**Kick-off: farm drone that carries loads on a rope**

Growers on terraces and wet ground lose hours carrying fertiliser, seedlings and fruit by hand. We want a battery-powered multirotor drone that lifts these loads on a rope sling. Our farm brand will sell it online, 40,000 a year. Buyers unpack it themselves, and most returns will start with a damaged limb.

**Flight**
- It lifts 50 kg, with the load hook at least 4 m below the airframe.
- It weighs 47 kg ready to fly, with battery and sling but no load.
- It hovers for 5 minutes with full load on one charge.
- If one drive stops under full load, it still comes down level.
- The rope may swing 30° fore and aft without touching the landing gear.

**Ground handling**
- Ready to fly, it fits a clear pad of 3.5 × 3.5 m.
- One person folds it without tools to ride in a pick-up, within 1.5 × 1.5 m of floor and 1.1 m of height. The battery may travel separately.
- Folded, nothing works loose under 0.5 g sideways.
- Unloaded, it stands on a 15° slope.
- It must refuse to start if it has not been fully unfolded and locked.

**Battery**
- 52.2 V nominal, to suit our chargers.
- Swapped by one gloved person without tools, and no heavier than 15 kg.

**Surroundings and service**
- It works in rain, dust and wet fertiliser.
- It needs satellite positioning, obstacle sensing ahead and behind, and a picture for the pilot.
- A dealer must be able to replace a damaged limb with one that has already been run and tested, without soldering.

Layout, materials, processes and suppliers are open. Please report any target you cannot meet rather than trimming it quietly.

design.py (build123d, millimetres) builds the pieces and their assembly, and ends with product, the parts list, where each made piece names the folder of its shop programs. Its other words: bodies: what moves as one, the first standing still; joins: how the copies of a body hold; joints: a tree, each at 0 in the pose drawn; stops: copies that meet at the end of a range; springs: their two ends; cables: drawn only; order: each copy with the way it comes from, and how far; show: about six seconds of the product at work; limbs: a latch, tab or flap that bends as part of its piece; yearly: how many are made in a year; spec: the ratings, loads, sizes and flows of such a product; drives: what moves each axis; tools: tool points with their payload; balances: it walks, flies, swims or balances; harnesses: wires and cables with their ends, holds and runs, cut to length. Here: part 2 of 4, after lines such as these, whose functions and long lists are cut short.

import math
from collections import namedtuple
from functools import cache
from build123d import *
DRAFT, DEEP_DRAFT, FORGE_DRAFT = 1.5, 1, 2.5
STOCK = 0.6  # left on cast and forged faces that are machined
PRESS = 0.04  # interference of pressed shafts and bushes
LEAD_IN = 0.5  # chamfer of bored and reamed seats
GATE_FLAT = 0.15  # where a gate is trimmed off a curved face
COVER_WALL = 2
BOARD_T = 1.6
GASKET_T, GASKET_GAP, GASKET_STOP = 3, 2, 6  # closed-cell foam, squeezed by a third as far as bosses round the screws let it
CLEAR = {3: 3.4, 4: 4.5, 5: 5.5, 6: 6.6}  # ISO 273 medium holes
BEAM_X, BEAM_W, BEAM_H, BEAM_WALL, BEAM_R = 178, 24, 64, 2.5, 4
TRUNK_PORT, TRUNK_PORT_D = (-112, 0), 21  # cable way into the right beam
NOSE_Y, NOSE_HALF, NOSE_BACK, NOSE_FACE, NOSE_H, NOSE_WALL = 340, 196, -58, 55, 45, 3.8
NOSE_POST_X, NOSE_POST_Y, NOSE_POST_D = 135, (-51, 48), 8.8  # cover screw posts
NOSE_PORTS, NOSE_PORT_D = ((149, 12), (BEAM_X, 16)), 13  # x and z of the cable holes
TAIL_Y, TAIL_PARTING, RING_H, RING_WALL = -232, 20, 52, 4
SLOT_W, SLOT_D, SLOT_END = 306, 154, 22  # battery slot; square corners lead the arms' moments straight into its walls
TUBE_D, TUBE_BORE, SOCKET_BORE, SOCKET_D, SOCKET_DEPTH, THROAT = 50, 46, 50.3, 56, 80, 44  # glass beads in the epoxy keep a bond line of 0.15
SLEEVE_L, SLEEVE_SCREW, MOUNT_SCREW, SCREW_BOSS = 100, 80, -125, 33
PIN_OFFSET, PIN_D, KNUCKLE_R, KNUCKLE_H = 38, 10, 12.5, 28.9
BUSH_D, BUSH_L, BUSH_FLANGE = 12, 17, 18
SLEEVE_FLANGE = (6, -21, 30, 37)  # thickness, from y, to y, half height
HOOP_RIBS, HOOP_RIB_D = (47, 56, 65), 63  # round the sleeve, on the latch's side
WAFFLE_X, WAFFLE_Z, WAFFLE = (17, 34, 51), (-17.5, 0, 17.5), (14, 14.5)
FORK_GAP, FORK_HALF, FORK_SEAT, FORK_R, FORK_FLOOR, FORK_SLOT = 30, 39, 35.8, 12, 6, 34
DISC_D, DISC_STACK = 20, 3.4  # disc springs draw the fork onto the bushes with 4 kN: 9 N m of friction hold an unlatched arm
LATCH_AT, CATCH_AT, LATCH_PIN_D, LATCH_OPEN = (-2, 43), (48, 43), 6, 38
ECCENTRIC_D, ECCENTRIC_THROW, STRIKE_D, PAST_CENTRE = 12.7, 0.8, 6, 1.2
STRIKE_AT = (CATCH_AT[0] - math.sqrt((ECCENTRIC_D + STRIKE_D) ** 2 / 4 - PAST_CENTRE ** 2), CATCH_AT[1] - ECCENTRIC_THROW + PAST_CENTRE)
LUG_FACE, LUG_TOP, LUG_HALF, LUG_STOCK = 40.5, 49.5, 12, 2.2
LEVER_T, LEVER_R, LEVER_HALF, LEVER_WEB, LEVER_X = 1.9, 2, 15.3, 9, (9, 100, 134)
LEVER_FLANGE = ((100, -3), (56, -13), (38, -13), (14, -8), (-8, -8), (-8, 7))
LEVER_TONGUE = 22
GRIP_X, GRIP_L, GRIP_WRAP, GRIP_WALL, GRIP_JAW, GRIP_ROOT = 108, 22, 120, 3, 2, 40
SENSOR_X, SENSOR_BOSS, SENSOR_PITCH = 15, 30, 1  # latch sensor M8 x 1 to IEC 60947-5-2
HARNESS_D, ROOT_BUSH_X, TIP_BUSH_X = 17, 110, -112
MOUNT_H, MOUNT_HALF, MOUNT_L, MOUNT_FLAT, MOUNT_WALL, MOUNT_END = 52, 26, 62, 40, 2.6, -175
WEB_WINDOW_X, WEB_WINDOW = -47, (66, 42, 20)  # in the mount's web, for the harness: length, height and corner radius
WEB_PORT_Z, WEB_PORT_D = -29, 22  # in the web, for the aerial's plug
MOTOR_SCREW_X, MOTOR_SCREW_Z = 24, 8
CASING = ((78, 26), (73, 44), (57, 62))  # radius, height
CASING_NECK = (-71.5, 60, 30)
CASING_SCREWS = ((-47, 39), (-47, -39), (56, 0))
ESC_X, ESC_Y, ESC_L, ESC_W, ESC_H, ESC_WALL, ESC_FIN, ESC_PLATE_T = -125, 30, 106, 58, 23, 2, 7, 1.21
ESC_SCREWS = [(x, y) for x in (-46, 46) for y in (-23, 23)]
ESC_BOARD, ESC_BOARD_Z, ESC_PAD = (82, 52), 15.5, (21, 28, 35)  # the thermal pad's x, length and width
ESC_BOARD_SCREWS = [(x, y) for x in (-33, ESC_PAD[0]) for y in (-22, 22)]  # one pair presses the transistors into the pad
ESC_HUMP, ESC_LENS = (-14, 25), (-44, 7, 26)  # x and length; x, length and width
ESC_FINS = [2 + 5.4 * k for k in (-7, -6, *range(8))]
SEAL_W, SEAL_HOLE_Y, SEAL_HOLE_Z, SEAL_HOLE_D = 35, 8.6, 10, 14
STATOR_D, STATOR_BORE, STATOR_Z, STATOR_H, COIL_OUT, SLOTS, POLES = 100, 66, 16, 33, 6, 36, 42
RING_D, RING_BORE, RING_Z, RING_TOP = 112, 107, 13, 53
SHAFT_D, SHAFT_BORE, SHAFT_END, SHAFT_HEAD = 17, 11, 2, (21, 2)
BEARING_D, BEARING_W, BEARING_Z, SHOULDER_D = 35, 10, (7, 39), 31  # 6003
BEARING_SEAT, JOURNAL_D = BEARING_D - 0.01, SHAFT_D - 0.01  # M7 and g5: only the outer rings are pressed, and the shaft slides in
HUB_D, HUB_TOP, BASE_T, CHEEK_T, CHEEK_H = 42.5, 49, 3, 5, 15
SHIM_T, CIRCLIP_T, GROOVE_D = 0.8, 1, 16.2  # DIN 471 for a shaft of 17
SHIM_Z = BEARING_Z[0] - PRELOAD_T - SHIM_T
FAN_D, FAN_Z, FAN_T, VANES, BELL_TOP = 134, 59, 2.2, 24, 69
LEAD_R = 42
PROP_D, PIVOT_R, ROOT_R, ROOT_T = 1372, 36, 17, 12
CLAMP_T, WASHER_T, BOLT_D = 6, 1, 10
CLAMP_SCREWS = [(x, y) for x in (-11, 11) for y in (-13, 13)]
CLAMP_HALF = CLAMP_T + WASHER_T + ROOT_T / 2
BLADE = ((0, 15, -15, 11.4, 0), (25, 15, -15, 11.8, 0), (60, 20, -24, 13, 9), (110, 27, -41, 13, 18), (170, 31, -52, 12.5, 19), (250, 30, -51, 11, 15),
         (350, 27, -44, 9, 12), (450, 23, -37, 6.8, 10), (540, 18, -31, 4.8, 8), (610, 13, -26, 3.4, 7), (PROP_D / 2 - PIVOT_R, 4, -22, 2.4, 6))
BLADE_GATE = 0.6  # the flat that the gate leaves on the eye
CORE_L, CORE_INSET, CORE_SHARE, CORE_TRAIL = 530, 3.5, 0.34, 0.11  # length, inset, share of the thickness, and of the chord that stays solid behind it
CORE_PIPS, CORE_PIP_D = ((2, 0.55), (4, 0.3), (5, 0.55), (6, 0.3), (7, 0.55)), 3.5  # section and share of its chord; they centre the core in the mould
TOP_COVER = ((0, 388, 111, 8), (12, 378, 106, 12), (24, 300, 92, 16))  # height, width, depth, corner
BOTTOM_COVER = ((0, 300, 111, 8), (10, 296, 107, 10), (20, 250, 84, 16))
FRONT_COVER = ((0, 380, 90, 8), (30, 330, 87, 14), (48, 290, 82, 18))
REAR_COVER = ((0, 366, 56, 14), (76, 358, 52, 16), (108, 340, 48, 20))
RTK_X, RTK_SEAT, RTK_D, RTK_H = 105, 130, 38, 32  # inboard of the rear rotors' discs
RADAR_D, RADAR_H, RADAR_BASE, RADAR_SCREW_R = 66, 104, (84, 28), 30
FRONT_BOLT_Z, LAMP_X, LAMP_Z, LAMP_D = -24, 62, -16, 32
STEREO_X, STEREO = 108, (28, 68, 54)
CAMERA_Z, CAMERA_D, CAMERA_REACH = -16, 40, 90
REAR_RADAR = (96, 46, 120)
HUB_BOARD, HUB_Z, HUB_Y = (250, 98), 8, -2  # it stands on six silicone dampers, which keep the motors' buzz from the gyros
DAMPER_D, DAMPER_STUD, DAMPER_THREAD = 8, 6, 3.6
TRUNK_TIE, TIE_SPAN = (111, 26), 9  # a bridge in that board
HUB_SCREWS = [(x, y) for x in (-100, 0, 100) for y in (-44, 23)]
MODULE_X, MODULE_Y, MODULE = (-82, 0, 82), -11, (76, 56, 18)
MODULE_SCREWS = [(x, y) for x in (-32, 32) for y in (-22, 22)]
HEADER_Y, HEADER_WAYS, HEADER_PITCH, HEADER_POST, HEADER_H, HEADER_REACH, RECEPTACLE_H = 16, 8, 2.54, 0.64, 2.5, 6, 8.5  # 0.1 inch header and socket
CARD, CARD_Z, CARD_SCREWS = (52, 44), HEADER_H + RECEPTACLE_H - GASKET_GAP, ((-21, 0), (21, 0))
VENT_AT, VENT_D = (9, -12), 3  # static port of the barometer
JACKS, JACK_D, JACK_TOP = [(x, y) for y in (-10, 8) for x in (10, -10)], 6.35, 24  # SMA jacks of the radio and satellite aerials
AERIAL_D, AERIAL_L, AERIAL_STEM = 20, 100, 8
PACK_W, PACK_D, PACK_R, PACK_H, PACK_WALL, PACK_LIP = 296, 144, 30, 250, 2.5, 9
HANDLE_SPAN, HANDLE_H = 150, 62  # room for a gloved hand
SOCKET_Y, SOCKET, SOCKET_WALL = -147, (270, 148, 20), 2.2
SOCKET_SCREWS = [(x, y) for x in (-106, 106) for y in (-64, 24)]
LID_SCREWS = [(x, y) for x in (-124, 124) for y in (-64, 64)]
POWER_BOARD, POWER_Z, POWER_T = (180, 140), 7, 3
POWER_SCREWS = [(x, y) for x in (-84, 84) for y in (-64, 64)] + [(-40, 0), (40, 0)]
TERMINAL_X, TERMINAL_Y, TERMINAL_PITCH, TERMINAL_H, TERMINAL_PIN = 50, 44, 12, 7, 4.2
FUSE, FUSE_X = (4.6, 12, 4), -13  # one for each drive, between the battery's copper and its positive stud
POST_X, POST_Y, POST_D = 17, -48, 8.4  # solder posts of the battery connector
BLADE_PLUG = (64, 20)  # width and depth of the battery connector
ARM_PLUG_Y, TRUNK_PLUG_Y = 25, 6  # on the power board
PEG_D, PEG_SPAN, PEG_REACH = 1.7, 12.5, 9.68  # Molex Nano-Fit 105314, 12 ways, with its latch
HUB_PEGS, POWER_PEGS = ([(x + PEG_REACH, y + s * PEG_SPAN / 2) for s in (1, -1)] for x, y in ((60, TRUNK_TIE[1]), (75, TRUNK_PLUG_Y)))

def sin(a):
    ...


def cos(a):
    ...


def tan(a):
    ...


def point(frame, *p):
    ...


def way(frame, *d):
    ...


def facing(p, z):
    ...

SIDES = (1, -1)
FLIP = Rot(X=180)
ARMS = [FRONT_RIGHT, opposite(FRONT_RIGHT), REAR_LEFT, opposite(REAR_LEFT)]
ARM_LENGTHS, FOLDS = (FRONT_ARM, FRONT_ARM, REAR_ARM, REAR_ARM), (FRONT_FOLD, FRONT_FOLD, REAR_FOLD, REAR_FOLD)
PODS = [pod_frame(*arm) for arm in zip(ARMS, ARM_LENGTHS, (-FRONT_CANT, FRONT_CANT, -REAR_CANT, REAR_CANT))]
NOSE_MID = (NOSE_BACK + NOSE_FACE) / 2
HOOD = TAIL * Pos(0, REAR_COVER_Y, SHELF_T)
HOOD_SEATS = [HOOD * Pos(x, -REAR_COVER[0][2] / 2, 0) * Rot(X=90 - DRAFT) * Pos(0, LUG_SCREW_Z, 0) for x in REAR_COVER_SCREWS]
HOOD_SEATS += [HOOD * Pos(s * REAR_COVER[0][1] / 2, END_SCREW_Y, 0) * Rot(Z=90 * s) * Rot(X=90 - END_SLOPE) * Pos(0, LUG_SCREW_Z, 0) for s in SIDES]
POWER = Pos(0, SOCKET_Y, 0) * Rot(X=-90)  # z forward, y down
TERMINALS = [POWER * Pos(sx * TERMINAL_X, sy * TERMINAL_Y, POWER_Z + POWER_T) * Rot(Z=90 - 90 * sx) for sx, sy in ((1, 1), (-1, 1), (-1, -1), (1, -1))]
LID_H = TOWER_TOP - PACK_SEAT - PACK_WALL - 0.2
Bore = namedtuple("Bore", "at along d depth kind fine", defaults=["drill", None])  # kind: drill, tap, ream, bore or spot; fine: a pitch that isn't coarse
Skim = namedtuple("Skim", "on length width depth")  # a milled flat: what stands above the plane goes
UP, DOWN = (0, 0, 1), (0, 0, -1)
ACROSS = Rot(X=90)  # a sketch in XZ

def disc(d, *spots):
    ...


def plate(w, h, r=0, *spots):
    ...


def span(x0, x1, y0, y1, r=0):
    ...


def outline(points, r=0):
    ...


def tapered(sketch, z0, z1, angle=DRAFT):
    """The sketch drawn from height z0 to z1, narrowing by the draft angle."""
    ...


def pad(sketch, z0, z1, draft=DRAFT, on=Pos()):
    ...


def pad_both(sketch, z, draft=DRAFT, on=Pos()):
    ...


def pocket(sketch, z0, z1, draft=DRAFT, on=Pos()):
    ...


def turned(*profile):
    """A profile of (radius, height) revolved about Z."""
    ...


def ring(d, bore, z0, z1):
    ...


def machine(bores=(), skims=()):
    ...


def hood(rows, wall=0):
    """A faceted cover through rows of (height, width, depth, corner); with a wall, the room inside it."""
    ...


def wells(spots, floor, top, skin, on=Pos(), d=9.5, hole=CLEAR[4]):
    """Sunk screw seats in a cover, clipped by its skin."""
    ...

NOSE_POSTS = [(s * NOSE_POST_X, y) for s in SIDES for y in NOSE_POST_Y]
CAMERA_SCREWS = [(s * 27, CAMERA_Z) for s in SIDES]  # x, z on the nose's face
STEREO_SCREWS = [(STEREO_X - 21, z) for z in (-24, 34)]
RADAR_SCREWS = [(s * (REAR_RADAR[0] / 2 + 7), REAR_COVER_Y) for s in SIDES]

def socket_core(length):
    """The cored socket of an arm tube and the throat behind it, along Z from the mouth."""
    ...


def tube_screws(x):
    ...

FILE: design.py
SLEEVE_MOUTH = facing((SLEEVE_L, 0, 0), (-1, 0, 0))
SLEEVE_SKIMS = [Skim(Location(Plane((0, 6, 0), (0, 0, 1), (-1, 0, 0))), 96, 62, 2),
                Skim(Location(Plane((LUG_FACE + 8, CATCH_AT[1] - 8, 0), (0, 0, 1), (0, 1, 0))), 44, 16, 16)]
SLEEVE_HOLES = [Bore((SLEEVE_L, 0, 0), (-1, 0, 0), SOCKET_BORE, SOCKET_DEPTH, "bore"), Bore((0, -PIN_OFFSET, KNUCKLE_H), DOWN, BUSH_D, 2 * KNUCKLE_H + 1, "ream"),
                Bore((*STRIKE_AT, LUG_HALF), DOWN, STRIKE_D - 0.02, 2 * LUG_HALF + 1, "ream"),
                Bore((SENSOR_X, SENSOR_BOSS, 0), (0, -1, 0), 8, 13, "tap", SENSOR_PITCH), *tube_screws(SLEEVE_SCREW)]


def sleeve_waffle():
    """Nine pockets in the knuckle's web."""
    with BuildPart() as f:
        pad(plate(*WAFFLE, 2, *[(x, z) for x in WAFFLE_X for z in WAFFLE_Z]), PIN_OFFSET + KNUCKLE_R + 1, 14, on=ACROSS)
        add(Rot(Y=90) * ring(SOCKET_D + 1, 0, 0, SLEEVE_L), mode=Mode.SUBTRACT)
    return f.part


@cache
def root_sleeve_casting():
    t, y0, y1, h = SLEEVE_FLANGE
    with BuildSketch() as knuckle:
        add([disc(2 * KNUCKLE_R, (0, -PIN_OFFSET)), outline([(0, -10), (0, -PIN_OFFSET - KNUCKLE_R), (12, -PIN_OFFSET - KNUCKLE_R), (63, -33), (63, -10)])])
    with BuildPart() as p:
        add(Rot(Y=90) * ring(SOCKET_D, 0, 0, SLEEVE_L))
        pad_both(span(-1.3, t, y0, y1), h)
        pad_both(knuckle.sketch, KNUCKLE_H)
        pad_both(span(7, 24, 20, SENSOR_BOSS, 2), 8)  # sensor boss
        pad_both(outline([(21, 20), (33, LUG_TOP), (LUG_FACE + LUG_STOCK, LUG_TOP), (LUG_FACE + LUG_STOCK, 20)]), LUG_HALF)  # latch lug
        pad_both(disc(12, (SLEEVE_SCREW, 0)), SCREW_BOSS)
        ridge = ACROSS * tapered(outline([(0, -h), (t, -h), (76, -24), (76, 24), (t, h), (0, h)]), -30, 30, 0)
        for s in SIDES:
            add(tapered(plate(72, 4.6, 0, *[(38, y) for y in (-13, 0, 13)]), 0, s * h) & ridge)
            add(tapered(plate(4.2, 50, 0, *[(x, 12) for x in HOOP_RIBS]), 0, s * h) & Rot(Y=90) * ring(HOOP_RIB_D, 0, 0, SLEEVE_L))
            pocket(disc(BUSH_D - 0.8, (0, -PIN_OFFSET)), s * KNUCKLE_H, 0, DEEP_DRAFT)
            pocket(disc(8, (LUG_FACE - 6, 32.5)), s * LUG_HALF, s * 1.5)
            pocket(disc(STRIKE_D - 0.8, STRIKE_AT), s * LUG_HALF, 0, DEEP_DRAFT)
            add(tapered(span(2.4, 7.9, -30, -16, 1), s * h, s * 3, DEEP_DRAFT) - Rot(Y=90) * ring(THROAT + 7, 0, 0, 10), mode=Mode.SUBTRACT)
        add([SLEEVE_MOUTH * socket_core(SLEEVE_L + 3), sleeve_waffle()], mode=Mode.SUBTRACT)
        split(bisect_by=Plane.XZ.offset(PIN_OFFSET + KNUCKLE_R - GATE_FLAT / 3), keep=Keep.BOTTOM)
    return p.part


def make_root_sleeve():
    with BuildPart() as p:
        add(root_sleeve_casting())
        machine(SLEEVE_HOLES, SLEEVE_SKIMS)
    return p.part


HINGE_SHANK, HINGE_THREAD, PIN_PLAY = 2 * FORK_SEAT + DISC_STACK, 14, 0.04  # the ground shank passes right through both ears
HINGE_HEAD, HINGE_KEY, HINGE_SOCKET = 6, 6, 4
HINGE_PIN = ((0, HINGE_HEAD), (7.5, HINGE_HEAD), (8, HINGE_HEAD - 0.5), (8, 0), ((PIN_D - PIN_PLAY) / 2, 0), ((PIN_D - PIN_PLAY) / 2, 2 - HINGE_SHANK), (4, 0.3 - HINGE_SHANK), (4, -HINGE_SHANK),
             (4, 0.8 - HINGE_SHANK - HINGE_THREAD), (3.2, -HINGE_SHANK - HINGE_THREAD), (0, -HINGE_SHANK - HINGE_THREAD))


def make_hinge_pin():
    with BuildPart() as p:
        add(turned(*HINGE_PIN))
        pocket(hexagon(HINGE_KEY), HINGE_HEAD, HINGE_HEAD - HINGE_SOCKET, 0)
    return p.part


def make_hinge_bush():
    r = (BUSH_D + PRESS) / 2
    return turned((PIN_D / 2, 1), (BUSH_FLANGE / 2, 1), (BUSH_FLANGE / 2, 0), (r, 0), (r, 1.5 - BUSH_L), (r - 0.3, 1 - BUSH_L), (PIN_D / 2, 1 - BUSH_L))


LEVER_HOLES = [(0, 0), (CATCH_AT[0] - LATCH_AT[0], CATCH_AT[1] - LATCH_AT[1])]
LEVER_OUT, LEVER_CORNER = LEVER_HALF + LEVER_T, 4


def make_latch_lever():
    x0, x1, x2 = LEVER_X
    edge = LEVER_WEB - LEVER_R
    with BuildSketch() as cheek:
        add(outline([(x1, edge), *LEVER_FLANGE]))
        fillet([v for v in cheek.vertices() if (v.X, v.Y) != (x1, edge)], LEVER_CORNER)
        add(disc(LATCH_PIN_D + 0.1, *LEVER_HOLES), mode=Mode.SUBTRACT)
    with BuildSketch() as channel:
        add(span(-20, LEVER_WEB + LEVER_T, -LEVER_OUT, LEVER_OUT, LEVER_R + LEVER_T))
        add([span(-20, LEVER_WEB, -LEVER_HALF, LEVER_HALF, LEVER_R), span(-30, edge, -30, 30)], mode=Mode.SUBTRACT)
    with BuildPart() as p:
        pad(channel.sketch, x0, x1, 0, Location(Plane.YZ))
        for s in SIDES:
            pad(cheek.sketch, s * LEVER_HALF, s * LEVER_OUT, 0)
        pad(span(x1 - 10, x2, -LEVER_TONGUE / 2, LEVER_TONGUE / 2, 2), -LEVER_WEB, -LEVER_WEB - LEVER_T, 0, ACROSS)
    return p.part


def make_latch_grip():
    """Pushed onto the lever's tongue and glued; its jaws snap over the tube and let go at about 17 N."""
    web, half, t = LATCH_AT[1] + LEVER_WEB, LEVER_TONGUE / 2, GRIP_WALL
    with BuildSketch() as section:
        add(span(15, web + LEVER_T + t, -half - t, half + t, t))
        add(span(10, web - t, -half, half, 1.5), mode=Mode.SUBTRACT)
        add(disc(TUBE_D + 2 * GRIP_JAW))
        add([disc(TUBE_D), span(-40, TUBE_D / 2 * cos(GRIP_WRAP), -40, 40), span(web, web + LEVER_T, -half, half)], mode=Mode.SUBTRACT)
    with BuildPart() as p:
        pad_both(section.sketch, GRIP_L / 2, 0.7, Location(Plane.YZ.offset(GRIP_L / 2)))
    return p.part


CLIP_D, CLIP_Z = 5, -2 * LEVER_OUT - 0.1  # groove for DIN 6799


def make_latch_pin():
    r = (LATCH_PIN_D - PIN_PLAY) / 2
    return turned((0, 2), (5, 2), (5, 0), (r, 0), (r, CLIP_Z), (CLIP_D / 2, CLIP_Z), (CLIP_D / 2, CLIP_Z - 0.75), (r, CLIP_Z - 0.75), (r, CLIP_Z - 2), (r - 0.5, CLIP_Z - 2.5), (0, CLIP_Z - 2.5))


ECCENTRIC_HOLES = [Bore((0, ECCENTRIC_THROW, LEVER_HALF), DOWN, LATCH_PIN_D + 0.1, 2 * LEVER_HALF + 1),
                   Bore((0, -ECCENTRIC_D / 2, 0), (0, 1, 0), 3, ECCENTRIC_D / 2)]  # for the clamp bolt, and for the pin that turns it


def make_latch_eccentric():
    with BuildPart() as p:
        Cylinder(ECCENTRIC_D / 2, 2 * LEVER_HALF)
        machine(ECCENTRIC_HOLES)
    return p.part


def make_strike_pin():
    with BuildPart() as p:
        Cylinder(STRIKE_D / 2, 2 * LUG_HALF)
        chamfer(p.edges().filter_by(GeomType.CIRCLE), LEAD_IN)
    return p.part


def make_latch_clip():
    with BuildPart() as p:
        add(ring(11, CLIP_D, 0, 0.7))
        pocket(span(0, 6, -2.05, 2.05), 0, 0.7, 0)
    return p.part


SENSOR_Y = (21, LATCH_AT[1] + LEVER_WEB - 1)


def make_latch_sensor():
    return ring(8, 0, 0, SENSOR_Y[1] - SENSOR_Y[0])


def arm_tube(k):
    pod = ARMS[k].inverse() * PODS[k]
    with BuildPart() as p:
        add(Rot(Y=90) * ring(TUBE_D, TUBE_BORE, SLEEVE_L - SOCKET_DEPTH, ARM_LENGTHS[k] + MOUNT_END + SOCKET_DEPTH))
        machine([Bore(point(f, x, 0, s * TUBE_D / 2), way(f, 0, 0, -s), 5.2, 3) for f, x in ((Pos(), SLEEVE_SCREW), (pod, MOUNT_SCREW)) for s in SIDES])
    return p.part


def make_front_right_tube():
    return arm_tube(0)


def make_front_left_tube():
    return arm_tube(1)


def make_rear_left_tube():
    return arm_tube(2)


def make_rear_right_tube():
    return arm_tube(3)


def make_harness_bush():
    """Foam, taped onto the harness: it squeezes through the sleeve's throat, and goes in and out with the wires."""
    return ring(TUBE_BORE + 0.4, HARNESS_D, -7.5, 7.5)


# ================================================================ arm tips
MOUNT_MOUTH = facing((MOUNT_END, 0, 0), (1, 0, 0))
MOTOR_BOSSES = [(s * MOTOR_SCREW_X, t * (MOUNT_H - MOTOR_SCREW_Z)) for s in SIDES for t in SIDES]
MOUNT_SKIMS = [Skim(turn * Pos(0, 0, MOUNT_H), 2 * MOUNT_FLAT + 12, 2 * MOUNT_HALF + 6, 2) for turn in (Pos(), FLIP)]
MOUNT_LANDS = [Skim(turn * Pos(0, MOUNT_HALF, s * (MOUNT_H - MOTOR_SCREW_Z)) * Rot(X=-90), 2 * MOTOR_SCREW_X + 16, 20, 2) for turn in (Pos(), FLIP) for s in SIDES]  # for the motors' cheeks
MOUNT_HOLES = ([Bore((MOUNT_END, 0, 0), (1, 0, 0), SOCKET_BORE, SOCKET_DEPTH, "bore"), Bore((0, 0, -MOUNT_H), UP, AERIAL_STEM, 19, "tap"), *tube_screws(MOUNT_SCREW)]
               + [Bore((x, s * MOUNT_HALF, z), (0, -s, 0), d, depth, "tap") for s in SIDES for spots, d, depth in ((MOTOR_BOSSES, 6, 13), (CASING_SCREWS, 4, 10)) for x, z in spots]
               + [Bore((ESC_X + x, s * ESC_Y, z), (0, -s, 0), 3, 8, "tap") for s in SIDES for x, z in ESC_SCREWS])


def octagon(inset):
    x, z, c = MOUNT_L - inset, MOUNT_H + 0.8 - inset, MOUNT_L - MOUNT_FLAT - 0.6 * inset
    return outline([(x, c - z), (x, z - c), (x - c, z), (c - x, z), (-x, z - c), (-x, c - z), (c - x, -z), (x - c, -z)], 5)


@cache
def motor_mount_casting():
    with BuildPart() as p:
        pad_both(octagon(0), MOUNT_HALF - 0.4, DEEP_DRAFT, ACROSS)
        add(Rot(Y=90) * turned((0, MOUNT_END), (SOCKET_D / 2, MOUNT_END), (SOCKET_D / 2, -MOUNT_L - 8), (MOUNT_HALF - 0.9, 2 - MOUNT_L), (0, 2 - MOUNT_L)))
        for s in SIDES:
            pocket(octagon(MOUNT_WALL + 0.8), s * MOUNT_HALF, s * 1.25, DEEP_DRAFT, ACROSS)
        pocket(plate(*WEB_WINDOW, (WEB_WINDOW_X, 0)), -1.25, 1.25, 0, ACROSS)  # window in the web
        pocket(disc(WEB_PORT_D, (0, WEB_PORT_Z)), -1.25, 1.25, 0, ACROSS)
        pad_both(disc(12, *MOTOR_BOSSES), MOUNT_HALF + STOCK, DEEP_DRAFT, ACROSS)
        pad_both(plate(8, 6, 0, *[(x, math.copysign(MOUNT_H - 4, z)) for x, z in MOTOR_BOSSES]), MOUNT_HALF + STOCK, DEEP_DRAFT, ACROSS)
        for s in SIDES:
            pocket(disc(4.8, *MOTOR_BOSSES), s * (MOUNT_HALF + STOCK), s * 4, 0.6, ACROSS)
        pad_both(disc(9, *CASING_SCREWS), MOUNT_HALF, DEEP_DRAFT, ACROSS)
        pad_both(span(-7, 7, 1 - MOUNT_H, 8 - MOUNT_H, 1), 7, on=ACROSS)  # aerial boss
        pad_both(plate(8.6, ESC_W, 1.5, *{(ESC_X + x, 0) for x, _ in ESC_SCREWS}), ESC_Y, DEEP_DRAFT, ACROSS)
        pad_both(plate(13, 2 * SCREW_BOSS, 2, (MOUNT_SCREW, 0)), 6, 0.5, ACROSS)
        split(bisect_by=Plane.YZ.offset(MOUNT_END))
        add(MOUNT_MOUTH * socket_core(8 - MOUNT_END - MOUNT_L), mode=Mode.SUBTRACT)
    return p.part


def make_motor_mount():
    with BuildPart() as p:
        add(motor_mount_casting())
        machine(MOUNT_HOLES, MOUNT_SKIMS + MOUNT_LANDS)
    return p.part


def casing_body(wall=0):
    """The barrel with its neck; with a wall, the room inside, which is open toward both motors."""
    (r0, z0), (r1, z1), (r2, z2) = CASING
    x, y, z = CASING_NECK
    half = [(r0 - wall, z0 - wall / 8), (r1 - wall, z1 - wall / 2), (r2 - 1.35 * wall, z2 + 0.2), (0, z2 + 0.2)]
    with BuildPart() as f:
        add(Rot(Z=-90) * turned(*half, *[(r, -h) for r, h in half[::-1]]))
        pad(span(x + wall, 0, wall - z, z - wall, 5 - wall), 0, wall - y, DEEP_DRAFT, ACROSS)
        split(bisect_by=Plane((x + wall, 0, 0), z_dir=(cos(DEEP_DRAFT), -sin(DEEP_DRAFT), 0)))
        for s in SIDES:
            split(bisect_by=Plane((0, 0, s * z2), z_dir=(0, -sin(DEEP_DRAFT), -s * cos(DEEP_DRAFT))))
        split(bisect_by=Plane.XZ, keep=Keep.BOTTOM)
    return f.part


def casing_notch():
    """For the mount's socket and the controller's wires."""
    half = [(-1, 28.2), (7, 27.8), (14, 26), (28, 19), (CASING_NECK[1] - 6, 17)]
    return Plane.YZ * tapered(outline(half + [(y, -z) for y, z in half[::-1]]), CASING_NECK[0] - 1, CASING_NECK[0] + 4, 0)


def make_casing_half():
    with BuildPart() as p:
        add(casing_body())
        add(casing_body(COVER_WALL), mode=Mode.SUBTRACT)
        add(casing_notch(), mode=Mode.SUBTRACT)
        wells(CASING_SCREWS, MOUNT_HALF, CASING[0][0], casing_body(COVER_WALL / 2), Rot(X=-90))
    return p.part


ESC_FLOOR = ESC_H - ESC_WALL
ESC_HOLES = ([Bore((x, y, ESC_FLOOR), DOWN, CLEAR[3], ESC_FLOOR + GASKET_GAP + 1) for x, y in ESC_SCREWS]
             + [Bore((x, y, ESC_BOARD_Z + BOARD_T), UP, 3, 6, "tap") for x, y in ESC_BOARD_SCREWS])


def esc_body(wall=0):
    with BuildPart() as f:
        pad(plate(ESC_L - 2 * wall, ESC_W - 2 * wall, 6 - wall), 0, ESC_H - wall)
        pad(plate(ESC_HUMP[1] - 2 * wall, ESC_W - 3 - 2 * wall, 5 - wall, (ESC_HUMP[0], 0)), ESC_H - wall, ESC_H + ESC_FIN - wall, 10)
    return f.part


def seal_outline():
    return outline([(-SEAL_W / 2, 0), (SEAL_W / 2, 0), (SEAL_W / 2 - 0.7, ESC_FLOOR - 1), (0.7 - SEAL_W / 2, ESC_FLOOR - 1)])


@cache
def esc_case_casting():
    with BuildPart() as p:
        add(esc_body())
        add(esc_body(ESC_WALL), mode=Mode.SUBTRACT)
        for x, y in ESC_SCREWS:
            add(tapered(plate(12, 12, 3.5, (x + math.copysign(2.4, x), y + math.copysign(2.6, y))), ESC_FLOOR + 0.5, 0) & esc_body(ESC_WALL / 2))
        add(tapered(plate(7, 13, 3.2, *[(x, y + math.copysign(3, y)) for x, y in ESC_BOARD_SCREWS]), ESC_H, ESC_BOARD_Z + BOARD_T) & esc_body(ESC_WALL / 2))
        pad(plate(2.2, ESC_W - 3, 0, *[(x, 0) for x in ESC_FINS]), ESC_H, ESC_H + ESC_FIN, 3)
        pad(plate(5.4, 6, 0, *ESC_BOARD_SCREWS), ESC_H, ESC_H + 3.4, 3)  # these close the screw holes
        pad(disc(GASKET_STOP, *ESC_SCREWS), 0, -GASKET_GAP)
        pocket(disc(6.6, *ESC_SCREWS), ESC_H, ESC_FLOOR, 5)
        pocket(plate(*ESC_LENS[1:], 2, (ESC_LENS[0], 0)), ESC_H, ESC_FLOOR - 0.1, 3)
        pocket(seal_outline(), ESC_L / 2 - 4, ESC_L / 2 + 1, 0, Location(Plane.YZ))
    return p.part


def make_controller_case():
    with BuildPart() as p:
        add(esc_case_casting())
        machine(ESC_HOLES)
    return p.part


def flat_piece(size, t, holes, d, r=3):
    with BuildPart() as p:
        with BuildSketch():
            RectangleRounded(*size, r)
            with Locations(*holes):
                Circle(d / 2, mode=Mode.SUBTRACT)
        extrude(amount=t)
    return p.part


def gasket_opening(length, width):
    x, y, c = length / 2 - 4, width / 2 - 4, 13.5
    return [(x, c - y), (x, y - c), (x - c, y), (c - x, y), (-x, y - c), (-x, c - y), (c - x, -y), (x - c, -y)]


def gasket(size, holes):
    with BuildPart() as p:
        add(flat_piece(size, GASKET_T, holes, GASKET_STOP, 6))
        pocket(outline(gasket_opening(*size), 2), 0, GASKET_T, 0)
    return p.part


def make_controller_plate():
    return flat_piece((ESC_L, ESC_W), ESC_PLATE_T, ESC_SCREWS, CLEAR[3], 6)


def make_controller_gasket():
    return gasket((ESC_L, ESC_W), ESC_SCREWS)


def make_controller_board():
    return flat_piece(ESC_BOARD, BOARD_T, ESC_BOARD_SCREWS, 3.2)


def make_wire_seal():
    with BuildPart() as p:
        pad(seal_outline(), -3.5, 0, 0, Location(Plane.YZ))
        pocket(disc(SEAL_HOLE_D, *[(s * SEAL_HOLE_Y, SEAL_HOLE_Z) for s in SIDES]), -3.5, 0, 0, Location(Plane.YZ))
    return p.part


def make_light_lens():
    _, length, width = ESC_LENS
    with BuildPart() as p:
        pad(plate(length + 5, width + 6, 3), 0, 2, 15)
        pad(plate(length - 0.2, width - 0.2, 2), 0, -1.2, 3)
    return p.part


def make_thermal_pad():
    return tapered(plate(*ESC_PAD[1:], 2), 0, -2, 0)


# ================================================================ motors
BASE_SKIMS = [Skim(FLIP, 90, 2 * MOUNT_HALF + 0.06, CHEEK_H + 1)]
BASE_HOLES = ([Bore((0, 0, HUB_TOP), DOWN, BEARING_SEAT, BEARING_W, "bore"), Bore((0, 0, 0), UP, BEARING_SEAT, BEARING_Z[0] + BEARING_W, "bore")]
              + [Bore((s * MOTOR_SCREW_X, t * (MOUNT_HALF + CHEEK_T + 0.5), -MOTOR_SCREW_Z), (0, -t, 0), CLEAR[6], CHEEK_T + 2) for s in SIDES for t in SIDES])


@cache
def motor_base_casting():
    r, y = BEARING_D / 2 - 0.25, MOUNT_HALF + CHEEK_T + 0.05
    low, high = BEARING_Z[0] + BEARING_W - 0.3, BEARING_Z[1] + 0.3
    with BuildPart() as p:
        pad(plate(2 * MOTOR_SCREW_X + 16, 2 * y, 2), -STOCK, BASE_T)
        for s in SIDES:
            pad(span(-MOTOR_SCREW_X - 8, MOTOR_SCREW_X + 8, s * (MOUNT_HALF - STOCK), s * y, 2), -STOCK, -CHEEK_H, DEEP_DRAFT)
        pocket(plate(90, 2 * MOUNT_HALF + 1.6), -CHEEK_H, 3 - CHEEK_H, 30)  # lead-in
        pad(disc(HUB_D), 0, HUB_TOP, DEEP_DRAFT)
        for a in (0, 60, 120):
            pad(plate(STATOR_BORE + 3, 4.4), -STOCK, HUB_TOP, DEEP_DRAFT, Rot(Z=a))
        add(turned((0, -1), (r, -1), (r - 0.3, low), (SHOULDER_D / 2 - 0.4, low), (SHOULDER_D / 2, high), (r - 0.2, high), (r, HUB_TOP), (0, HUB_TOP)), mode=Mode.SUBTRACT)
    return p.part


def make_motor_base():
    with BuildPart() as p:
        add(motor_base_casting())
        add(ring(STATOR_D, STATOR_BORE - 0.04, STATOR_Z, HUB_TOP), mode=Mode.SUBTRACT)  # the stator's seat
        machine(BASE_HOLES, BASE_SKIMS)
    return p.part


def make_stator():
    with BuildPart() as p:
        with BuildSketch(Plane.XY.offset(STATOR_Z)):
            Circle(STATOR_D / 2)
            Circle(STATOR_BORE / 2, mode=Mode.SUBTRACT)
            with PolarLocations(STATOR_D / 2, SLOTS, 180 / SLOTS):
                Rectangle(4, 2, mode=Mode.SUBTRACT)
        extrude(amount=STATOR_H)
        with BuildSketch(Plane.XY.offset(STATOR_Z - COIL_OUT)):
            with PolarLocations(LEAD_R, SLOTS):
                Rectangle(10, 6)
        extrude(amount=STATOR_H + 2 * COIL_OUT)
    return p.part


def make_magnet_ring():
    with BuildPart() as p:
        add(ring(RING_D, RING_BORE, RING_Z, RING_TOP))
        with BuildSketch(Plane.XY.offset(STATOR_Z + 1)):
            with PolarLocations(STATOR_D / 2 + 2.5, POLES):
                Rectangle(4, 6.2)
        extrude(amount=STATOR_H - 2)
    return p.part


SPIGOT_Z, BELL_NOSE = HUB_TOP - STOCK, 22
BELL_HOLES = [Bore((x, y, BELL_TOP), DOWN, 5, 13, "tap") for x, y in CLAMP_SCREWS]


@cache
def motor_bell_casting():
    r, top = RING_D / 2, FAN_Z + FAN_T
    with BuildPart() as p:
        add(turned((SHAFT_D / 2 - 0.9, HUB_TOP - STOCK), (BELL_NOSE / 2, HUB_TOP - STOCK), (BELL_NOSE / 2 + 0.1, HUB_TOP + 1), (13, HUB_TOP + 3), (13.3, FAN_Z), (r - 4.9, FAN_Z), (r - 4.5, SPIGOT_Z),
                   (RING_BORE / 2 + 0.4, SPIGOT_Z), (RING_BORE / 2 + 0.5, RING_TOP - 0.4), (r - 0.2, RING_TOP - 0.4), (r, FAN_Z), (FAN_D / 2, FAN_Z), (FAN_D / 2 - 0.2, top),
                   (14, top), (13.7, BELL_TOP), (SHAFT_D / 2 - 0.4, BELL_TOP)))
        pad(disc(10.5, *CLAMP_SCREWS), FAN_Z, BELL_TOP)
        with BuildSketch() as vanes:
            with PolarLocations((r + FAN_D / 2) / 2 - 1, VANES):
                Rectangle(FAN_D / 2 - r, 1.8)
        pad(vanes.sketch, FAN_Z, FAN_Z - 4, 3)
        with BuildSketch() as spokes:
            with PolarLocations(33, 6, 30):
                Rectangle(42, 3)
        pad(spokes.sketch, top, top + 4, 3)
        pocket(disc(24, *[(PIVOT_R * cos(a), PIVOT_R * sin(a)) for a in range(0, 360, 60)]), top, FAN_Z, 5)
        pocket(plate(6 * GATE_FLAT, 20, 0, *[(s * FAN_D / 2, 0) for s in SIDES]), FAN_Z, top, 0)
    return p.part


def make_motor_bell():
    with BuildPart() as p:
        add(motor_bell_casting())
        add([ring(RING_D + 1, RING_BORE - 0.04, SPIGOT_Z, RING_TOP), ring(BELL_NOSE + 4, 0, HUB_TOP - 2, HUB_TOP), ring(SHAFT_D, 0, HUB_TOP, BELL_TOP)], mode=Mode.SUBTRACT)
        machine(BELL_HOLES)
    return p.part


GROOVE_TOP, GROOVE_W = SHIM_Z + 0.1, 1.1


def make_motor_shaft():
    r, seat, g, (head, t) = JOURNAL_D / 2, (SHAFT_D + PRESS) / 2, GROOVE_D / 2, SHAFT_HEAD
    return turned((SHAFT_BORE / 2, SHAFT_END), (r - 0.5, SHAFT_END), (r, SHAFT_END + 0.5), (r, GROOVE_TOP - GROOVE_W), (g, GROOVE_TOP - GROOVE_W), (g, GROOVE_TOP), (r, GROOVE_TOP),
                  (r, HUB_TOP), (seat, HUB_TOP + 1), (seat, BELL_TOP), (head / 2, BELL_TOP), (head / 2, BELL_TOP + t), (SHAFT_BORE / 2, BELL_TOP + t))


INNER_RING_D, RACE_D, RACE_Z = 22.8, 21.2, (3, 7)


def make_bearing_inner_ring():
    with BuildPart() as p:
        add(ring(INNER_RING_D, SHAFT_D, 0, BEARING_W))
        add(ring(BEARING_D, RACE_D, RACE_Z[0] - 0.03, RACE_Z[1] + 0.03), mode=Mode.SUBTRACT)
    return p.part


def make_bearing_outer_ring():
    with BuildPart() as p:
        add([ring(BEARING_D, INNER_RING_D + 0.4, 0, BEARING_W), ring(SHOULDER_D, RACE_D + 0.1, *RACE_Z)])
    return p.part


def make_shaft_shim():
    return ring(22, SHAFT_D + 0.1, 0, SHIM_T)


def make_circlip():
    with BuildPart() as p:
        add(ring(21.5, GROOVE_D, 0, CIRCLIP_T))
        pocket(span(0, 15, -1, 1), 0, CIRCLIP_T, 0)
    return p.part


# ================================================================ propellers
SPACER = (2 * (PIVOT_R - ROOT_R) - 1, 38)
CLAMP_SKIMS = [Skim(FLIP, 120, 48, 2), Skim(Pos(0, 0, CLAMP_HALF), 50, 48, 2),
               *[Skim(Pos(s * (SPACER[0] / 2 + 21), 0, CLAMP_T) * Rot(Z=90), 60, 42, 8) for s in SIDES]]
CLAMP_HOLES = [Bore((0, 0, CLAMP_HALF), DOWN, SHAFT_HEAD[0] + 0.05, CLAMP_HALF + 0.5, "bore"), *[Bore((s * PIVOT_R, 0, CLAMP_T), DOWN, BOLT_D, CLAMP_T + 0.5, "ream") for s in SIDES],
               *[Bore((x, y, CLAMP_HALF), DOWN, CLEAR[5], CLAMP_HALF + 0.3) for x, y in CLAMP_SCREWS]]


@cache
def blade_clamp_forging():
    with BuildSketch() as plan:
        SlotCenterToCenter(2 * PIVOT_R, 2 * ROOT_R - 2)
    with BuildPart() as p:
        pad(plan.sketch, -STOCK, CLAMP_T + STOCK, 3)
        pad(plate(SPACER[0] + 3, SPACER[1] + 2, 6), -STOCK, CLAMP_HALF + STOCK, 3)
    return p.part


def make_blade_clamp():
    with BuildPart() as p:
        add(blade_clamp_forging())
        machine(CLAMP_HOLES, CLAMP_SKIMS)
    return p.part


def blade_point(section, s, side):
    """At the share s of the chord; side is 1 on the back, 0 on the camber line and -1 on the face. Toward the root the section becomes a plain lens."""
    x, lead, trail, thick, pitch = section
    grown, chord = min(x / BLADE[3][0], 1), lead - trail
    y = lead - s * chord
    half = math.sqrt(s * (1 - s)) * thick * (1 + grown * min(thick / 8, 1.1) * (0.35 - s))  # thin sections keep a fuller trailing edge
    return Vector(x, y, y * tan(pitch) + grown * 0.14 * chord * s * (1 - s) + side * half)


def core_point(section, s, side):
    x, lead, trail, thick, _ = section
    nose = CORE_INSET / (lead - trail)
    tail = nose + CORE_TRAIL * min(x / BLADE[3][0], 1)
    return blade_point(section, nose + s * (1 - nose - tail), 0) + Vector(0, 0, side * math.sqrt(s * (1 - s)) * thick * CORE_SHARE)


@cache
def foil(place, spans=8, wedge=0):
    """Its edges are round, or with wedge more pointed."""
    shares = [(1 - cos(180 * k / spans)) / 2 for k in range(spans + 1)]

    def skin(section, side):
        return Edge.make_spline([place(section, s, side) for s in shares], parameters=[k + wedge * s for k, s in enumerate(shares)])

    with BuildPart() as f:
        loft([Face(Wire([skin(section, 1), skin(section, -1)])) for section in BLADE])
    return f.part


def blade_foil():
    return foil(blade_point)


def core_foil():
    return foil(core_point, 6, 20).split(Plane.YZ.offset(CORE_L), Keep.BOTTOM)


def blade_root(r=ROOT_R, thick=ROOT_T):
    t = thick / 2
    with BuildPart() as f:
        add(Rot(Z=180) * turned((0, -t), (r - 0.3, -t), (r, 0), (r - 0.3, t), (0, t)))
        split(bisect_by=Plane.YZ.offset(BLADE_GATE - r))
    return f.part


def core_root():
    return blade_root(ROOT_R - CORE_INSET, ROOT_T * CORE_SHARE + 0.2)

def core_pips():
    spots = [blade_point(BLADE[k], s, 0) for k, s in CORE_PIPS]
    r = CORE_PIP_D / 2
    return [Pos(spot) * turned((0, -ROOT_T), (r - 0.6, -ROOT_T), (r, 0), (r - 0.6, ROOT_T), (0, ROOT_T)) for spot in spots]


def blade_bore(side):
    """Half of the bolt's hole."""
    r, t = BOLT_D / 2 + 0.1, side * ROOT_T / 2
    return turned((0, 0), (r, 0), (r + 0.06, t), (0, t))


def make_blade_core_ccw():
    with BuildPart() as p:
        add([core_foil(), core_root(), *[pip & blade_foil() for pip in core_pips()]])
        for s in SIDES:
            add(blade_bore(s), mode=Mode.SUBTRACT)
    return p.part


def make_blade_core_cw():
    with BuildPart() as p:
        add(make_blade_core_ccw())
        mirror(about=Plane.XZ, mode=Mode.REPLACE)
    return p.part


def make_blade_ccw():
    with BuildPart() as p:
        add([blade_foil(), blade_root()])
        for room in (*map(blade_bore, SIDES), *core_pips(), core_root(), core_foil()):
            add(room, mode=Mode.SUBTRACT)
    return p.part


def make_blade_cw():
    with BuildPart() as p:
        add(make_blade_ccw())
        mirror(about=Plane.XZ, mode=Mode.REPLACE)
    return p.part


def make_blade_washer():
    return ring(2 * ROOT_R - 2, BOLT_D + 0.2, 0, WASHER_T)


BOLT_SHOULDER, BOLT_THREAD = 25, 13  # ISO 7379


def make_blade_bolt():
    r = BOLT_D / 2 - 0.02
    with BuildPart() as p:
        add(turned((0, 7), (7.4, 7), (8, 6.4), (8, 0), (r, 0), (r, -BOLT_SHOULDER), (4, -BOLT_SHOULDER), (4, -BOLT_SHOULDER - BOLT_THREAD), (0, -BOLT_SHOULDER - BOLT_THREAD)))
        pocket(hexagon(5), 7, 3, 0)
    return p.part


AERIAL_DROP, AERIAL_THREAD = BELL_TOP + 2 * CLAMP_HALF + 8, 15


def make_radio_aerial():
    """Its stem stands still inside the lower motor's hollow shaft."""
    r, z = AERIAL_STEM / 2, AERIAL_DROP
    return turned((0, -AERIAL_THREAD), (r, -AERIAL_THREAD), (r, 0), (r + 0.7, 0), (r + 0.7, z), (17, z), (17, z + 3), (AERIAL_D / 2, z + 16), (7.5, z + AERIAL_L - 4), (4, z + AERIAL_L), (0, z + AERIAL_L))


# ================================================================ nose and tail
COVER_SCREWS = [(x, y - NOSE_MID) for x, y in NOSE_POSTS]
RADAR_BOLTS = [(RADAR_SCREW_R * cos(a), RADAR_SCREW_R * sin(a)) for a in (30, 150, 270)]
RADAR_LEAD = (0, 20)


def shell(rows):
    add(hood(rows))
    add(hood(rows, COVER_WALL), mode=Mode.SUBTRACT)


def make_top_cover():
    top = TOP_COVER[-1][0]
    with BuildPart() as p:
        shell(TOP_COVER)
        wells(COVER_SCREWS, 0, top, hood(TOP_COVER, COVER_WALL / 2))
        ribs = plate(1.4, 120, 0, *[(s * x, 0) for x in (8.5, 20, 32) for s in SIDES])  # under the radar
        add(tapered(ribs, top - COVER_WALL, top - 11, 0.6) & hood(TOP_COVER, COVER_WALL / 2))
        pocket(disc(CLEAR[4], *RADAR_BOLTS) + disc(14, RADAR_LEAD), top, top - COVER_WALL, 0)
    return p.part


def make_bottom_cover():
    top = BOTTOM_COVER[-1][0]
    with BuildPart() as p:
        shell(BOTTOM_COVER)
        wells(COVER_SCREWS, 0, top, hood(BOTTOM_COVER, COVER_WALL / 2))
        pocket(plate(12, 2.5, 1, *[(28 * k, -32) for k in range(-3, 4)]), top, top - COVER_WALL, 0)  # drains along its rear edge
    return p.part


FRONT_BOLTS = [(s * NOSE_POST_X, -FRONT_BOLT_Z) for s in SIDES]


def make_front_cover():
    top = FRONT_COVER[-1][0]
    with BuildPart() as p:
        shell(FRONT_COVER)
        wells(FRONT_BOLTS, 0, top + 1, hood(FRONT_COVER, COVER_WALL / 2))
        for opening in (disc(LAMP_D + 0.2, *[(s * LAMP_X, -LAMP_Z) for s in SIDES]), disc(CAMERA_D + 1.5, (0, -CAMERA_Z)),
                        plate(STEREO[0] + 1.5, STEREO[1] + 1.5, 7, (STEREO_X, 0))):
            pocket(opening, top, top - COVER_WALL, 0)
    return p.part


def rear_cover_body(wall=0):
    with BuildPart() as f:
        add(hood(REAR_COVER, wall))
        pad(disc(RTK_D + 8 - 2 * wall, *[(s * RTK_X, 0) for s in SIDES]), REAR_COVER[-1][0] - wall, RTK_SEAT - wall, 6)
    return f.part


HOOD_HOLES = [Bore((HOOD.inverse() * seat).position, way(seat, *DOWN), CLEAR[4], COVER_WALL + 1) for seat in HOOD_SEATS]


def rear_cover_moulding():
    with BuildPart() as p:
        add(rear_cover_body())
        add(rear_cover_body(COVER_WALL), mode=Mode.SUBTRACT)
        pocket(disc(10.5, *[(s * RTK_X, 0) for s in SIDES]), RTK_SEAT, RTK_SEAT - COVER_WALL, 0)
    return p.part


def make_rear_cover():
    with BuildPart() as p:
        add(rear_cover_moulding())
        machine(HOOD_HOLES)
    return p.part


def make_satellite_aerial():
    r = RTK_D / 2
    return turned((0, -10), (5, -10), (5, 0), (r, 0), (r - 0.5, RTK_H - 3), (r - 3, RTK_H), (0, RTK_H))


def make_radar():
    (d, h), r = RADAR_BASE, RADAR_D / 2
    with BuildPart() as p:
        add(turned((0, 0), (d / 2, 0), (d / 2, 11), (d / 2 - 0.8, 11.5), (d / 2, 12), (d / 2, h - 8), (r + 2, h), (r, h), (r - 1, RADAR_H - 5), (r - 5, RADAR_H), (0, RADAR_H)))
        pocket(disc(4, *RADAR_BOLTS), 0, 10, 0)
    return p.part


def make_rear_radar():
    w, d, h = REAR_RADAR
    with BuildPart() as p:
        pad(plate(w, d, 10), 0, -h, 2)
        chamfer(p.edges().group_by(Axis.Z)[0], 5)
        pad(plate(w + 28, 20, 6), 0, -3, 0)
        pocket(disc(CLEAR[4], *[(x, 0) for x, _ in RADAR_SCREWS]), 0, -3, 0)
    return p.part


def make_stereo_unit():
    w, h, d = STEREO
    ears = [(x - STEREO_X, -z) for x, z in STEREO_SCREWS]
    with BuildPart() as p:
        pad(plate(w, h, 6), 0, d, 0)
        chamfer(p.edges().group_by(Axis.Z)[-1], 2)
        pocket(plate(w + 2, h + 2) - plate(w - 1.2, h - 1.2, 5.4), d - 5, d - 4.2, 0)  # the bezel's seam
        pocket(plate(w - 8, h - 7, 5), d, d - 0.5, 0)
        pad(plate(22, 11, 4, *[(x + 5, y) for x, y in ears]), 0, 3, 0)
        pocket(disc(CLEAR[4], *ears), 0, 3, 0)
        pocket(disc(15, (0, -22), (0, 22)), d, d - 2, 30)
    return p.part


def make_camera():
    ears = [(x, 0) for x, _ in CAMERA_SCREWS]
    with BuildPart() as p:
        pad(plate(66, 16, 6), 0, 3, 0)
        add(turned((0, 0), (12, 0), (12, 40), (CAMERA_D / 2, 44), (CAMERA_D / 2, 54), (11, 64), (11, CAMERA_REACH), (0, CAMERA_REACH)))
        with Locations((0, 0, CAMERA_REACH)):
            Sphere(CAMERA_D / 2)
        add(ring(22, 15, CAMERA_REACH, CAMERA_REACH + CAMERA_D / 2 + 1))
        pocket(disc(CLEAR[4], *ears), 0, 3, 0)
    return p.part


LAMP_DEPTH = 14


def make_lamp():
    r = LAMP_D / 2
    return turned((0, -LAMP_DEPTH), (r - 1, -LAMP_DEPTH), (r, 1 - LAMP_DEPTH), (r, 0), (r + 3, 0), (r + 2, 3), (r - 3, 3), (r - 8, 5), (0, 6))


HUB_HOLES = HUB_SCREWS + [(m + x, MODULE_Y + y) for m in MODULE_X for x, y in MODULE_SCREWS] + [(TRUNK_TIE[0], TRUNK_TIE[1] + s * TIE_SPAN / 2) for s in SIDES]


def make_distribution_board():
    with BuildPart() as p:
        add(flat_piece(HUB_BOARD, BOARD_T, HUB_HOLES, 3.2))
        pocket(disc(PEG_D, *HUB_PEGS), 0, BOARD_T, 0)
    return p.part


def make_board_damper():
    with BuildPart() as p:
        pad(disc(DAMPER_D), 0, -HUB_Z, 0)
        pad(disc(3), -HUB_Z, -HUB_Z - DAMPER_STUD, 0)
        pocket(disc(3), 0, -DAMPER_THREAD, 0)
    return p.part


def make_avionics_board():
    return flat_piece(CARD, BOARD_T, CARD_SCREWS, 3.2)


def make_spray_board():
    return flat_piece(CARD, BOARD_T, CARD_SCREWS, 3.2)


def make_radio_card():
    with BuildPart() as p:
        add(flat_piece(CARD, BOARD_T, CARD_SCREWS, 3.2))
        pad(plate(30, 28, 1, (0, -1)), BOARD_T, BOARD_T + 3, 0)
        pad(disc(9, *JACKS), BOARD_T, MODULE_ROOF - CARD_Z, 0)  # the jacks' sealing collars
        pad(disc(JACK_D, *JACKS), BOARD_T, JACK_TOP - CARD_Z, 0)
    return p.part


def header_posts():
    with BuildSketch() as s:
        with GridLocations(HEADER_PITCH, HEADER_PITCH, HEADER_WAYS, 2):
            Rectangle(HEADER_POST, HEADER_POST)
    return s.sketch


def make_module_header():
    with BuildPart() as p:
        pad(plate(HEADER_WAYS * HEADER_PITCH, 2 * HEADER_PITCH), 0, HEADER_H, 0)
        pad(header_posts(), HEADER_H, HEADER_H + HEADER_REACH, 0)
    return p.part


def make_module_socket():
    with BuildPart() as p:
        pad(plate(HEADER_WAYS * HEADER_PITCH, 2 * HEADER_PITCH), HEADER_H, HEADER_H + RECEPTACLE_H, 0)
        pocket(header_posts(), HEADER_H, HEADER_H + HEADER_REACH + 0.5, 0)
    return p.part


MODULE_ROOF, MODULE_FIN = MODULE[2] - ESC_WALL, 6
MODULE_THREADS = [Bore((x, y, -GASKET_GAP), UP, 3, 9, "tap") for x, y in MODULE_SCREWS] + [Bore((x, y, CARD_Z + BOARD_T), UP, 3, 4.8, "tap") for x, y in CARD_SCREWS]
MODULE_HOLES = MODULE_THREADS + [Bore((*VENT_AT, MODULE_ROOF), UP, VENT_D, ESC_WALL + 0.5)]
RADIO_HOLES = MODULE_THREADS + [Bore((x, y, MODULE_ROOF), UP, 6.5, ESC_WALL + 0.5) for x, y in JACKS]
MODULE_FINS, RADIO_FINS = tuple(range(-30, 31, 6)), (-30, -24, 24, 30)


def module_body(wall=0):
    return tapered(plate(MODULE[0] - 2 * wall, MODULE[1] - 2 * wall, 6 - wall), 0, MODULE[2] - wall)


@cache
def module_case_casting(fins):
    length, width, h = MODULE
    with BuildPart() as p:
        add(module_body())
        add(module_body(ESC_WALL), mode=Mode.SUBTRACT)
        for x, y in MODULE_SCREWS:
            add(tapered(plate(12, 12, 3.5, (x + math.copysign(2.2, x), y + math.copysign(2.2, y))), h, 0) & module_body(ESC_WALL / 2))
        pad(disc(GASKET_STOP, *MODULE_SCREWS), 0, -GASKET_GAP)
        pad(disc(7, *CARD_SCREWS), h - 1, CARD_Z + BOARD_T)
        pad(plate(2, width - 8, 0, *[(x, 0) for x in fins]), h, h + MODULE_FIN, 3)
    return p.part


def make_module_case():
    with BuildPart() as p:
        add(module_case_casting(MODULE_FINS))
        machine(MODULE_HOLES)
    return p.part


def make_radio_case():
    with BuildPart() as p:
        add(module_case_casting(RADIO_FINS))
        machine(RADIO_HOLES)
    return p.part


def make_vent_membrane():
    return ring(8, 0, -0.3, 0)


def make_module_gasket():
    return gasket(MODULE[:2], MODULE_SCREWS)


# ================================================================ supply
PLUG_MID = POWER_Z + POWER_T + BLADE_PLUG[1] / 2
GROMMET_D, TRUNK_NOTCH, TRUNK_D = 21, 9, 5.8


def socket_body(wall=0):
    return tapered(plate(SOCKET[0] - 2 * wall, SOCKET[1] - 2 * wall, 10 - wall), SOCKET[2], wall, DEEP_DRAFT)


def socket_notches(side):
    """Half of each cable hole, and of the blade connector's opening."""
    w, h, rim = SOCKET
    x, z = BLADE_PLUG[0] / 2 + 0.3, rim - BLADE_PLUG[1] / 2 - 0.3
    holes = [(s, GROMMET_D, t * TERMINAL_Y) for s in SIDES for t in SIDES] + [(side, TRUNK_NOTCH, TRUNK_PLUG_Y)]
    return [*[Plane.YZ * tapered(disc(d, (y, rim)), s * (w / 2 - 5), s * (w / 2 + 1), 0) for s, d, y in holes],
            ACROSS * tapered(outline([(-x, z), (x, z), (x + 0.5, rim), (-x - 0.5, rim)]), h / 2 - 5, h / 2 + 1, 0)]


def socket_shell(side):
    add(socket_body())
    add([socket_body(SOCKET_WALL), *socket_notches(side)], mode=Mode.SUBTRACT)


def make_battery_socket():
    with BuildPart() as p:
        socket_shell(1)
        pad(disc(6.4, *POWER_SCREWS), 1, POWER_Z, DEEP_DRAFT)
        pocket(disc(2.3, *POWER_SCREWS), POWER_Z, 0, 0)
        pad(disc(7.6, *LID_SCREWS), 1, SOCKET[2], DEEP_DRAFT)
        pocket(disc(2.9, *LID_SCREWS), SOCKET[2], SOCKET_WALL + 2, 0.6)
        pocket(disc(CLEAR[4], *SOCKET_SCREWS), 0, SOCKET_WALL, 0)
    return p.part


def make_socket_cover():
    rim = SOCKET[2]
    with BuildPart() as p:
        socket_shell(-1)
        wells(LID_SCREWS, 0, rim + 1, socket_body(SOCKET_WALL / 2), Pos(0, 0, rim) * FLIP, 7.6, 3.9)
    return p.part


def make_power_board():
    pins = [tuple(point(POWER.inverse() * t, 0, (k - 1.5) * TERMINAL_PITCH, 0))[:2] for t in TERMINALS for k in range(4)]
    with BuildPart() as p:
        add(flat_piece(POWER_BOARD, POWER_T, POWER_SCREWS, 3.2))
        pocket(disc(TERMINAL_PIN, *pins) + disc(POST_D, *[(s * POST_X, POST_Y) for s in SIDES]) + disc(PEG_D, *POWER_PEGS), 0, POWER_T, 0)
    return p.part


def make_power_terminal():
    with BuildPart() as p:
        pad(plate(16, 4 * TERMINAL_PITCH + 1), 0, TERMINAL_H, 0)
        pad(plate(14, 1, 0, *[(-1, k * TERMINAL_PITCH) for k in range(-2, 3)]), TERMINAL_H, TERMINAL_H + 8, 0)
        pad(disc(4, *[(0, (k - 1.5) * TERMINAL_PITCH) for k in range(4)]), TERMINAL_H, TERMINAL_H + 7, 0)
    return p.part


CONTACTS = [(s * x, 0) for s in SIDES for x in (2.5, 9, 15, 21, 27)]  # the pack's CAN pair between four blades for each pole


def make_drive_fuse():
    return tapered(plate(*FUSE[:2]), 0, FUSE[2], 0)


def make_blade_connector():
    """Z points up, from its shoulder."""
    with BuildPart() as p:
        pad(plate(*BLADE_PLUG), 0, -36, 0)
        pad(plate(2, 13, 0, *CONTACTS), 0, 18, 0)
    return p.part


def grommet(hole, bore, wall):
    r, b, t = hole / 2, bore / 2, wall / 2 + 0.2
    return turned((b, -t - 1.5), (r + 2, -t - 1.5), (r + 2, -t), (r, -t), (r, t), (r + 2, t), (r + 2, t + 1.5), (b, t + 1.5))


def make_grommet():
    return grommet(GROMMET_D, HARNESS_D, SOCKET_WALL)


def make_trunk_grommet():
    return grommet(TRUNK_NOTCH, TRUNK_D, SOCKET_WALL)


def make_beam_grommet():
    return grommet(TRUNK_PORT_D, TRUNK_PORT_D - 3, BEAM_WALL)


def make_nose_grommet():
    return grommet(NOSE_PORT_D, NOSE_PORT_D - 2, NOSE_WALL)


PACK_NOSE = SOCKET_Y + PLUG_MID - TAIL_Y
BUTTON = (0, -45)


def pack_body(wall=0):
    return tapered(plate(PACK_W - 2 * wall, PACK_D - 2 * wall, PACK_R - wall), 0, wall - PACK_H, 0.7)


def lid_outline(inset=0):
    return plate(PACK_W + 1 - 2 * inset, PACK_D + 2 * PACK_LIP - 2 * inset, PACK_R - inset)


def make_battery_case():
    with BuildPart() as p:
        add(pack_body())
        chamfer(p.edges().group_by(Axis.Z)[0], 1.5)
        pad(lid_outline(), 0, -PACK_WALL)
        for k in range(-3, 4):  # ramped ribs centre it in the slot before the blades meet
            loft([Pos(30 * k, 0, z) * plate(w, d) for z, w, d in ((0, 3.8, SLOT_D + 0.2), (-60, 2.6, SLOT_D - 1.1), (-120, 1.4, PACK_D - 4))], ruled=True)
        add(pack_body(PACK_WALL), mode=Mode.SUBTRACT)
        pad(lid_outline(PACK_WALL + 0.1) - lid_outline(PACK_WALL + 1.6) - plate(PACK_W, 124) - plate(90, PACK_W), 0, 1.5)  # tongues that locate the lid
    return p.part


def lid_body(wall=0):
    with BuildPart() as f:
        pad(lid_outline(wall), 0, LID_H - wall, DEEP_DRAFT)
        pad(plate(BLADE_PLUG[0] + 10 - 2 * wall, 70 - 2 * wall, 6 - wall, (0, PACK_NOSE - 20)), 0, LID_H - 4 - wall, DEEP_DRAFT)
    return f.part


def make_battery_lid():
    with BuildPart() as p:
        add(lid_body())
        add(lid_body(PACK_WALL), mode=Mode.SUBTRACT)
        ribs = plate(1.7, PACK_W, 0, *[(x + s * 7, 0) for x, _ in HANDLE_FEET for s in SIDES])  # under the handle
        add(tapered(ribs, LID_H - PACK_WALL, 21, 0.6) & lid_body(PACK_WALL / 2))
        pad(disc(13, *HANDLE_FEET), LID_H - PACK_WALL, HANDLE_SEAT)
        pocket(disc(CLEAR[5], *HANDLE_FEET) + disc(16.5, BUTTON), LID_H, HANDLE_SEAT, DEEP_DRAFT)
    return p.part


HANDLE_FEET, HANDLE_SEAT = [(s * HANDLE_SPAN / 2, 0) for s in SIDES], LID_H - 4


def make_battery_handle():
    def arch(w, z):
        with BuildSketch() as s:
            add(plate(HANDLE_SPAN + w, 2 * HANDLE_H - 14 + w, 14 + w / 2))
            add([plate(HANDLE_SPAN - w, 2 * HANDLE_H - 14 - w, 14 - w / 2), span(-100, 100, -60, z)], mode=Mode.SUBTRACT)
        return s.sketch

    with BuildPart() as p:
        pad_both(arch(12, -1), 10, DEEP_DRAFT, ACROSS)
        for s in SIDES:
            pocket(arch(6, 21), s * 10, s * 1.5, DEEP_DRAFT, ACROSS)
            pocket(plate(6.5, 16, 1, *[(x, 10.5) for x, _ in HANDLE_FEET]), s * 10, s * 4.2, DEEP_DRAFT, ACROSS)
        split(bisect_by=Plane.XY)
        pocket(disc(3.9, *HANDLE_FEET), 0, 18.5, 0.5)
    return p.part


def make_cell_module():
    """Fourteen pouch cells under their protection board, with its button and receptacle."""
    with BuildPart() as p:
        pad(plate(17, 116, 3, *[(18 * (k - 6.5), 0) for k in range(14)]), PACK_WALL - PACK_H, 0, 0)
        pad(plate(256, 118, 6), 0, 14, 0)
        pad(span(-24, 24, 40, PACK_NOSE), 8, 24, 0)
        pad(plate(*BLADE_PLUG, 0, (0, PACK_NOSE)), 0, 28, 0)
        pocket(plate(2.1, 14, 0, *[(x, PACK_NOSE) for x, _ in CONTACTS]), 0, 20, 0)
        pad(disc(16, BUTTON), 14, LID_H + 1, 0)
    return p.part
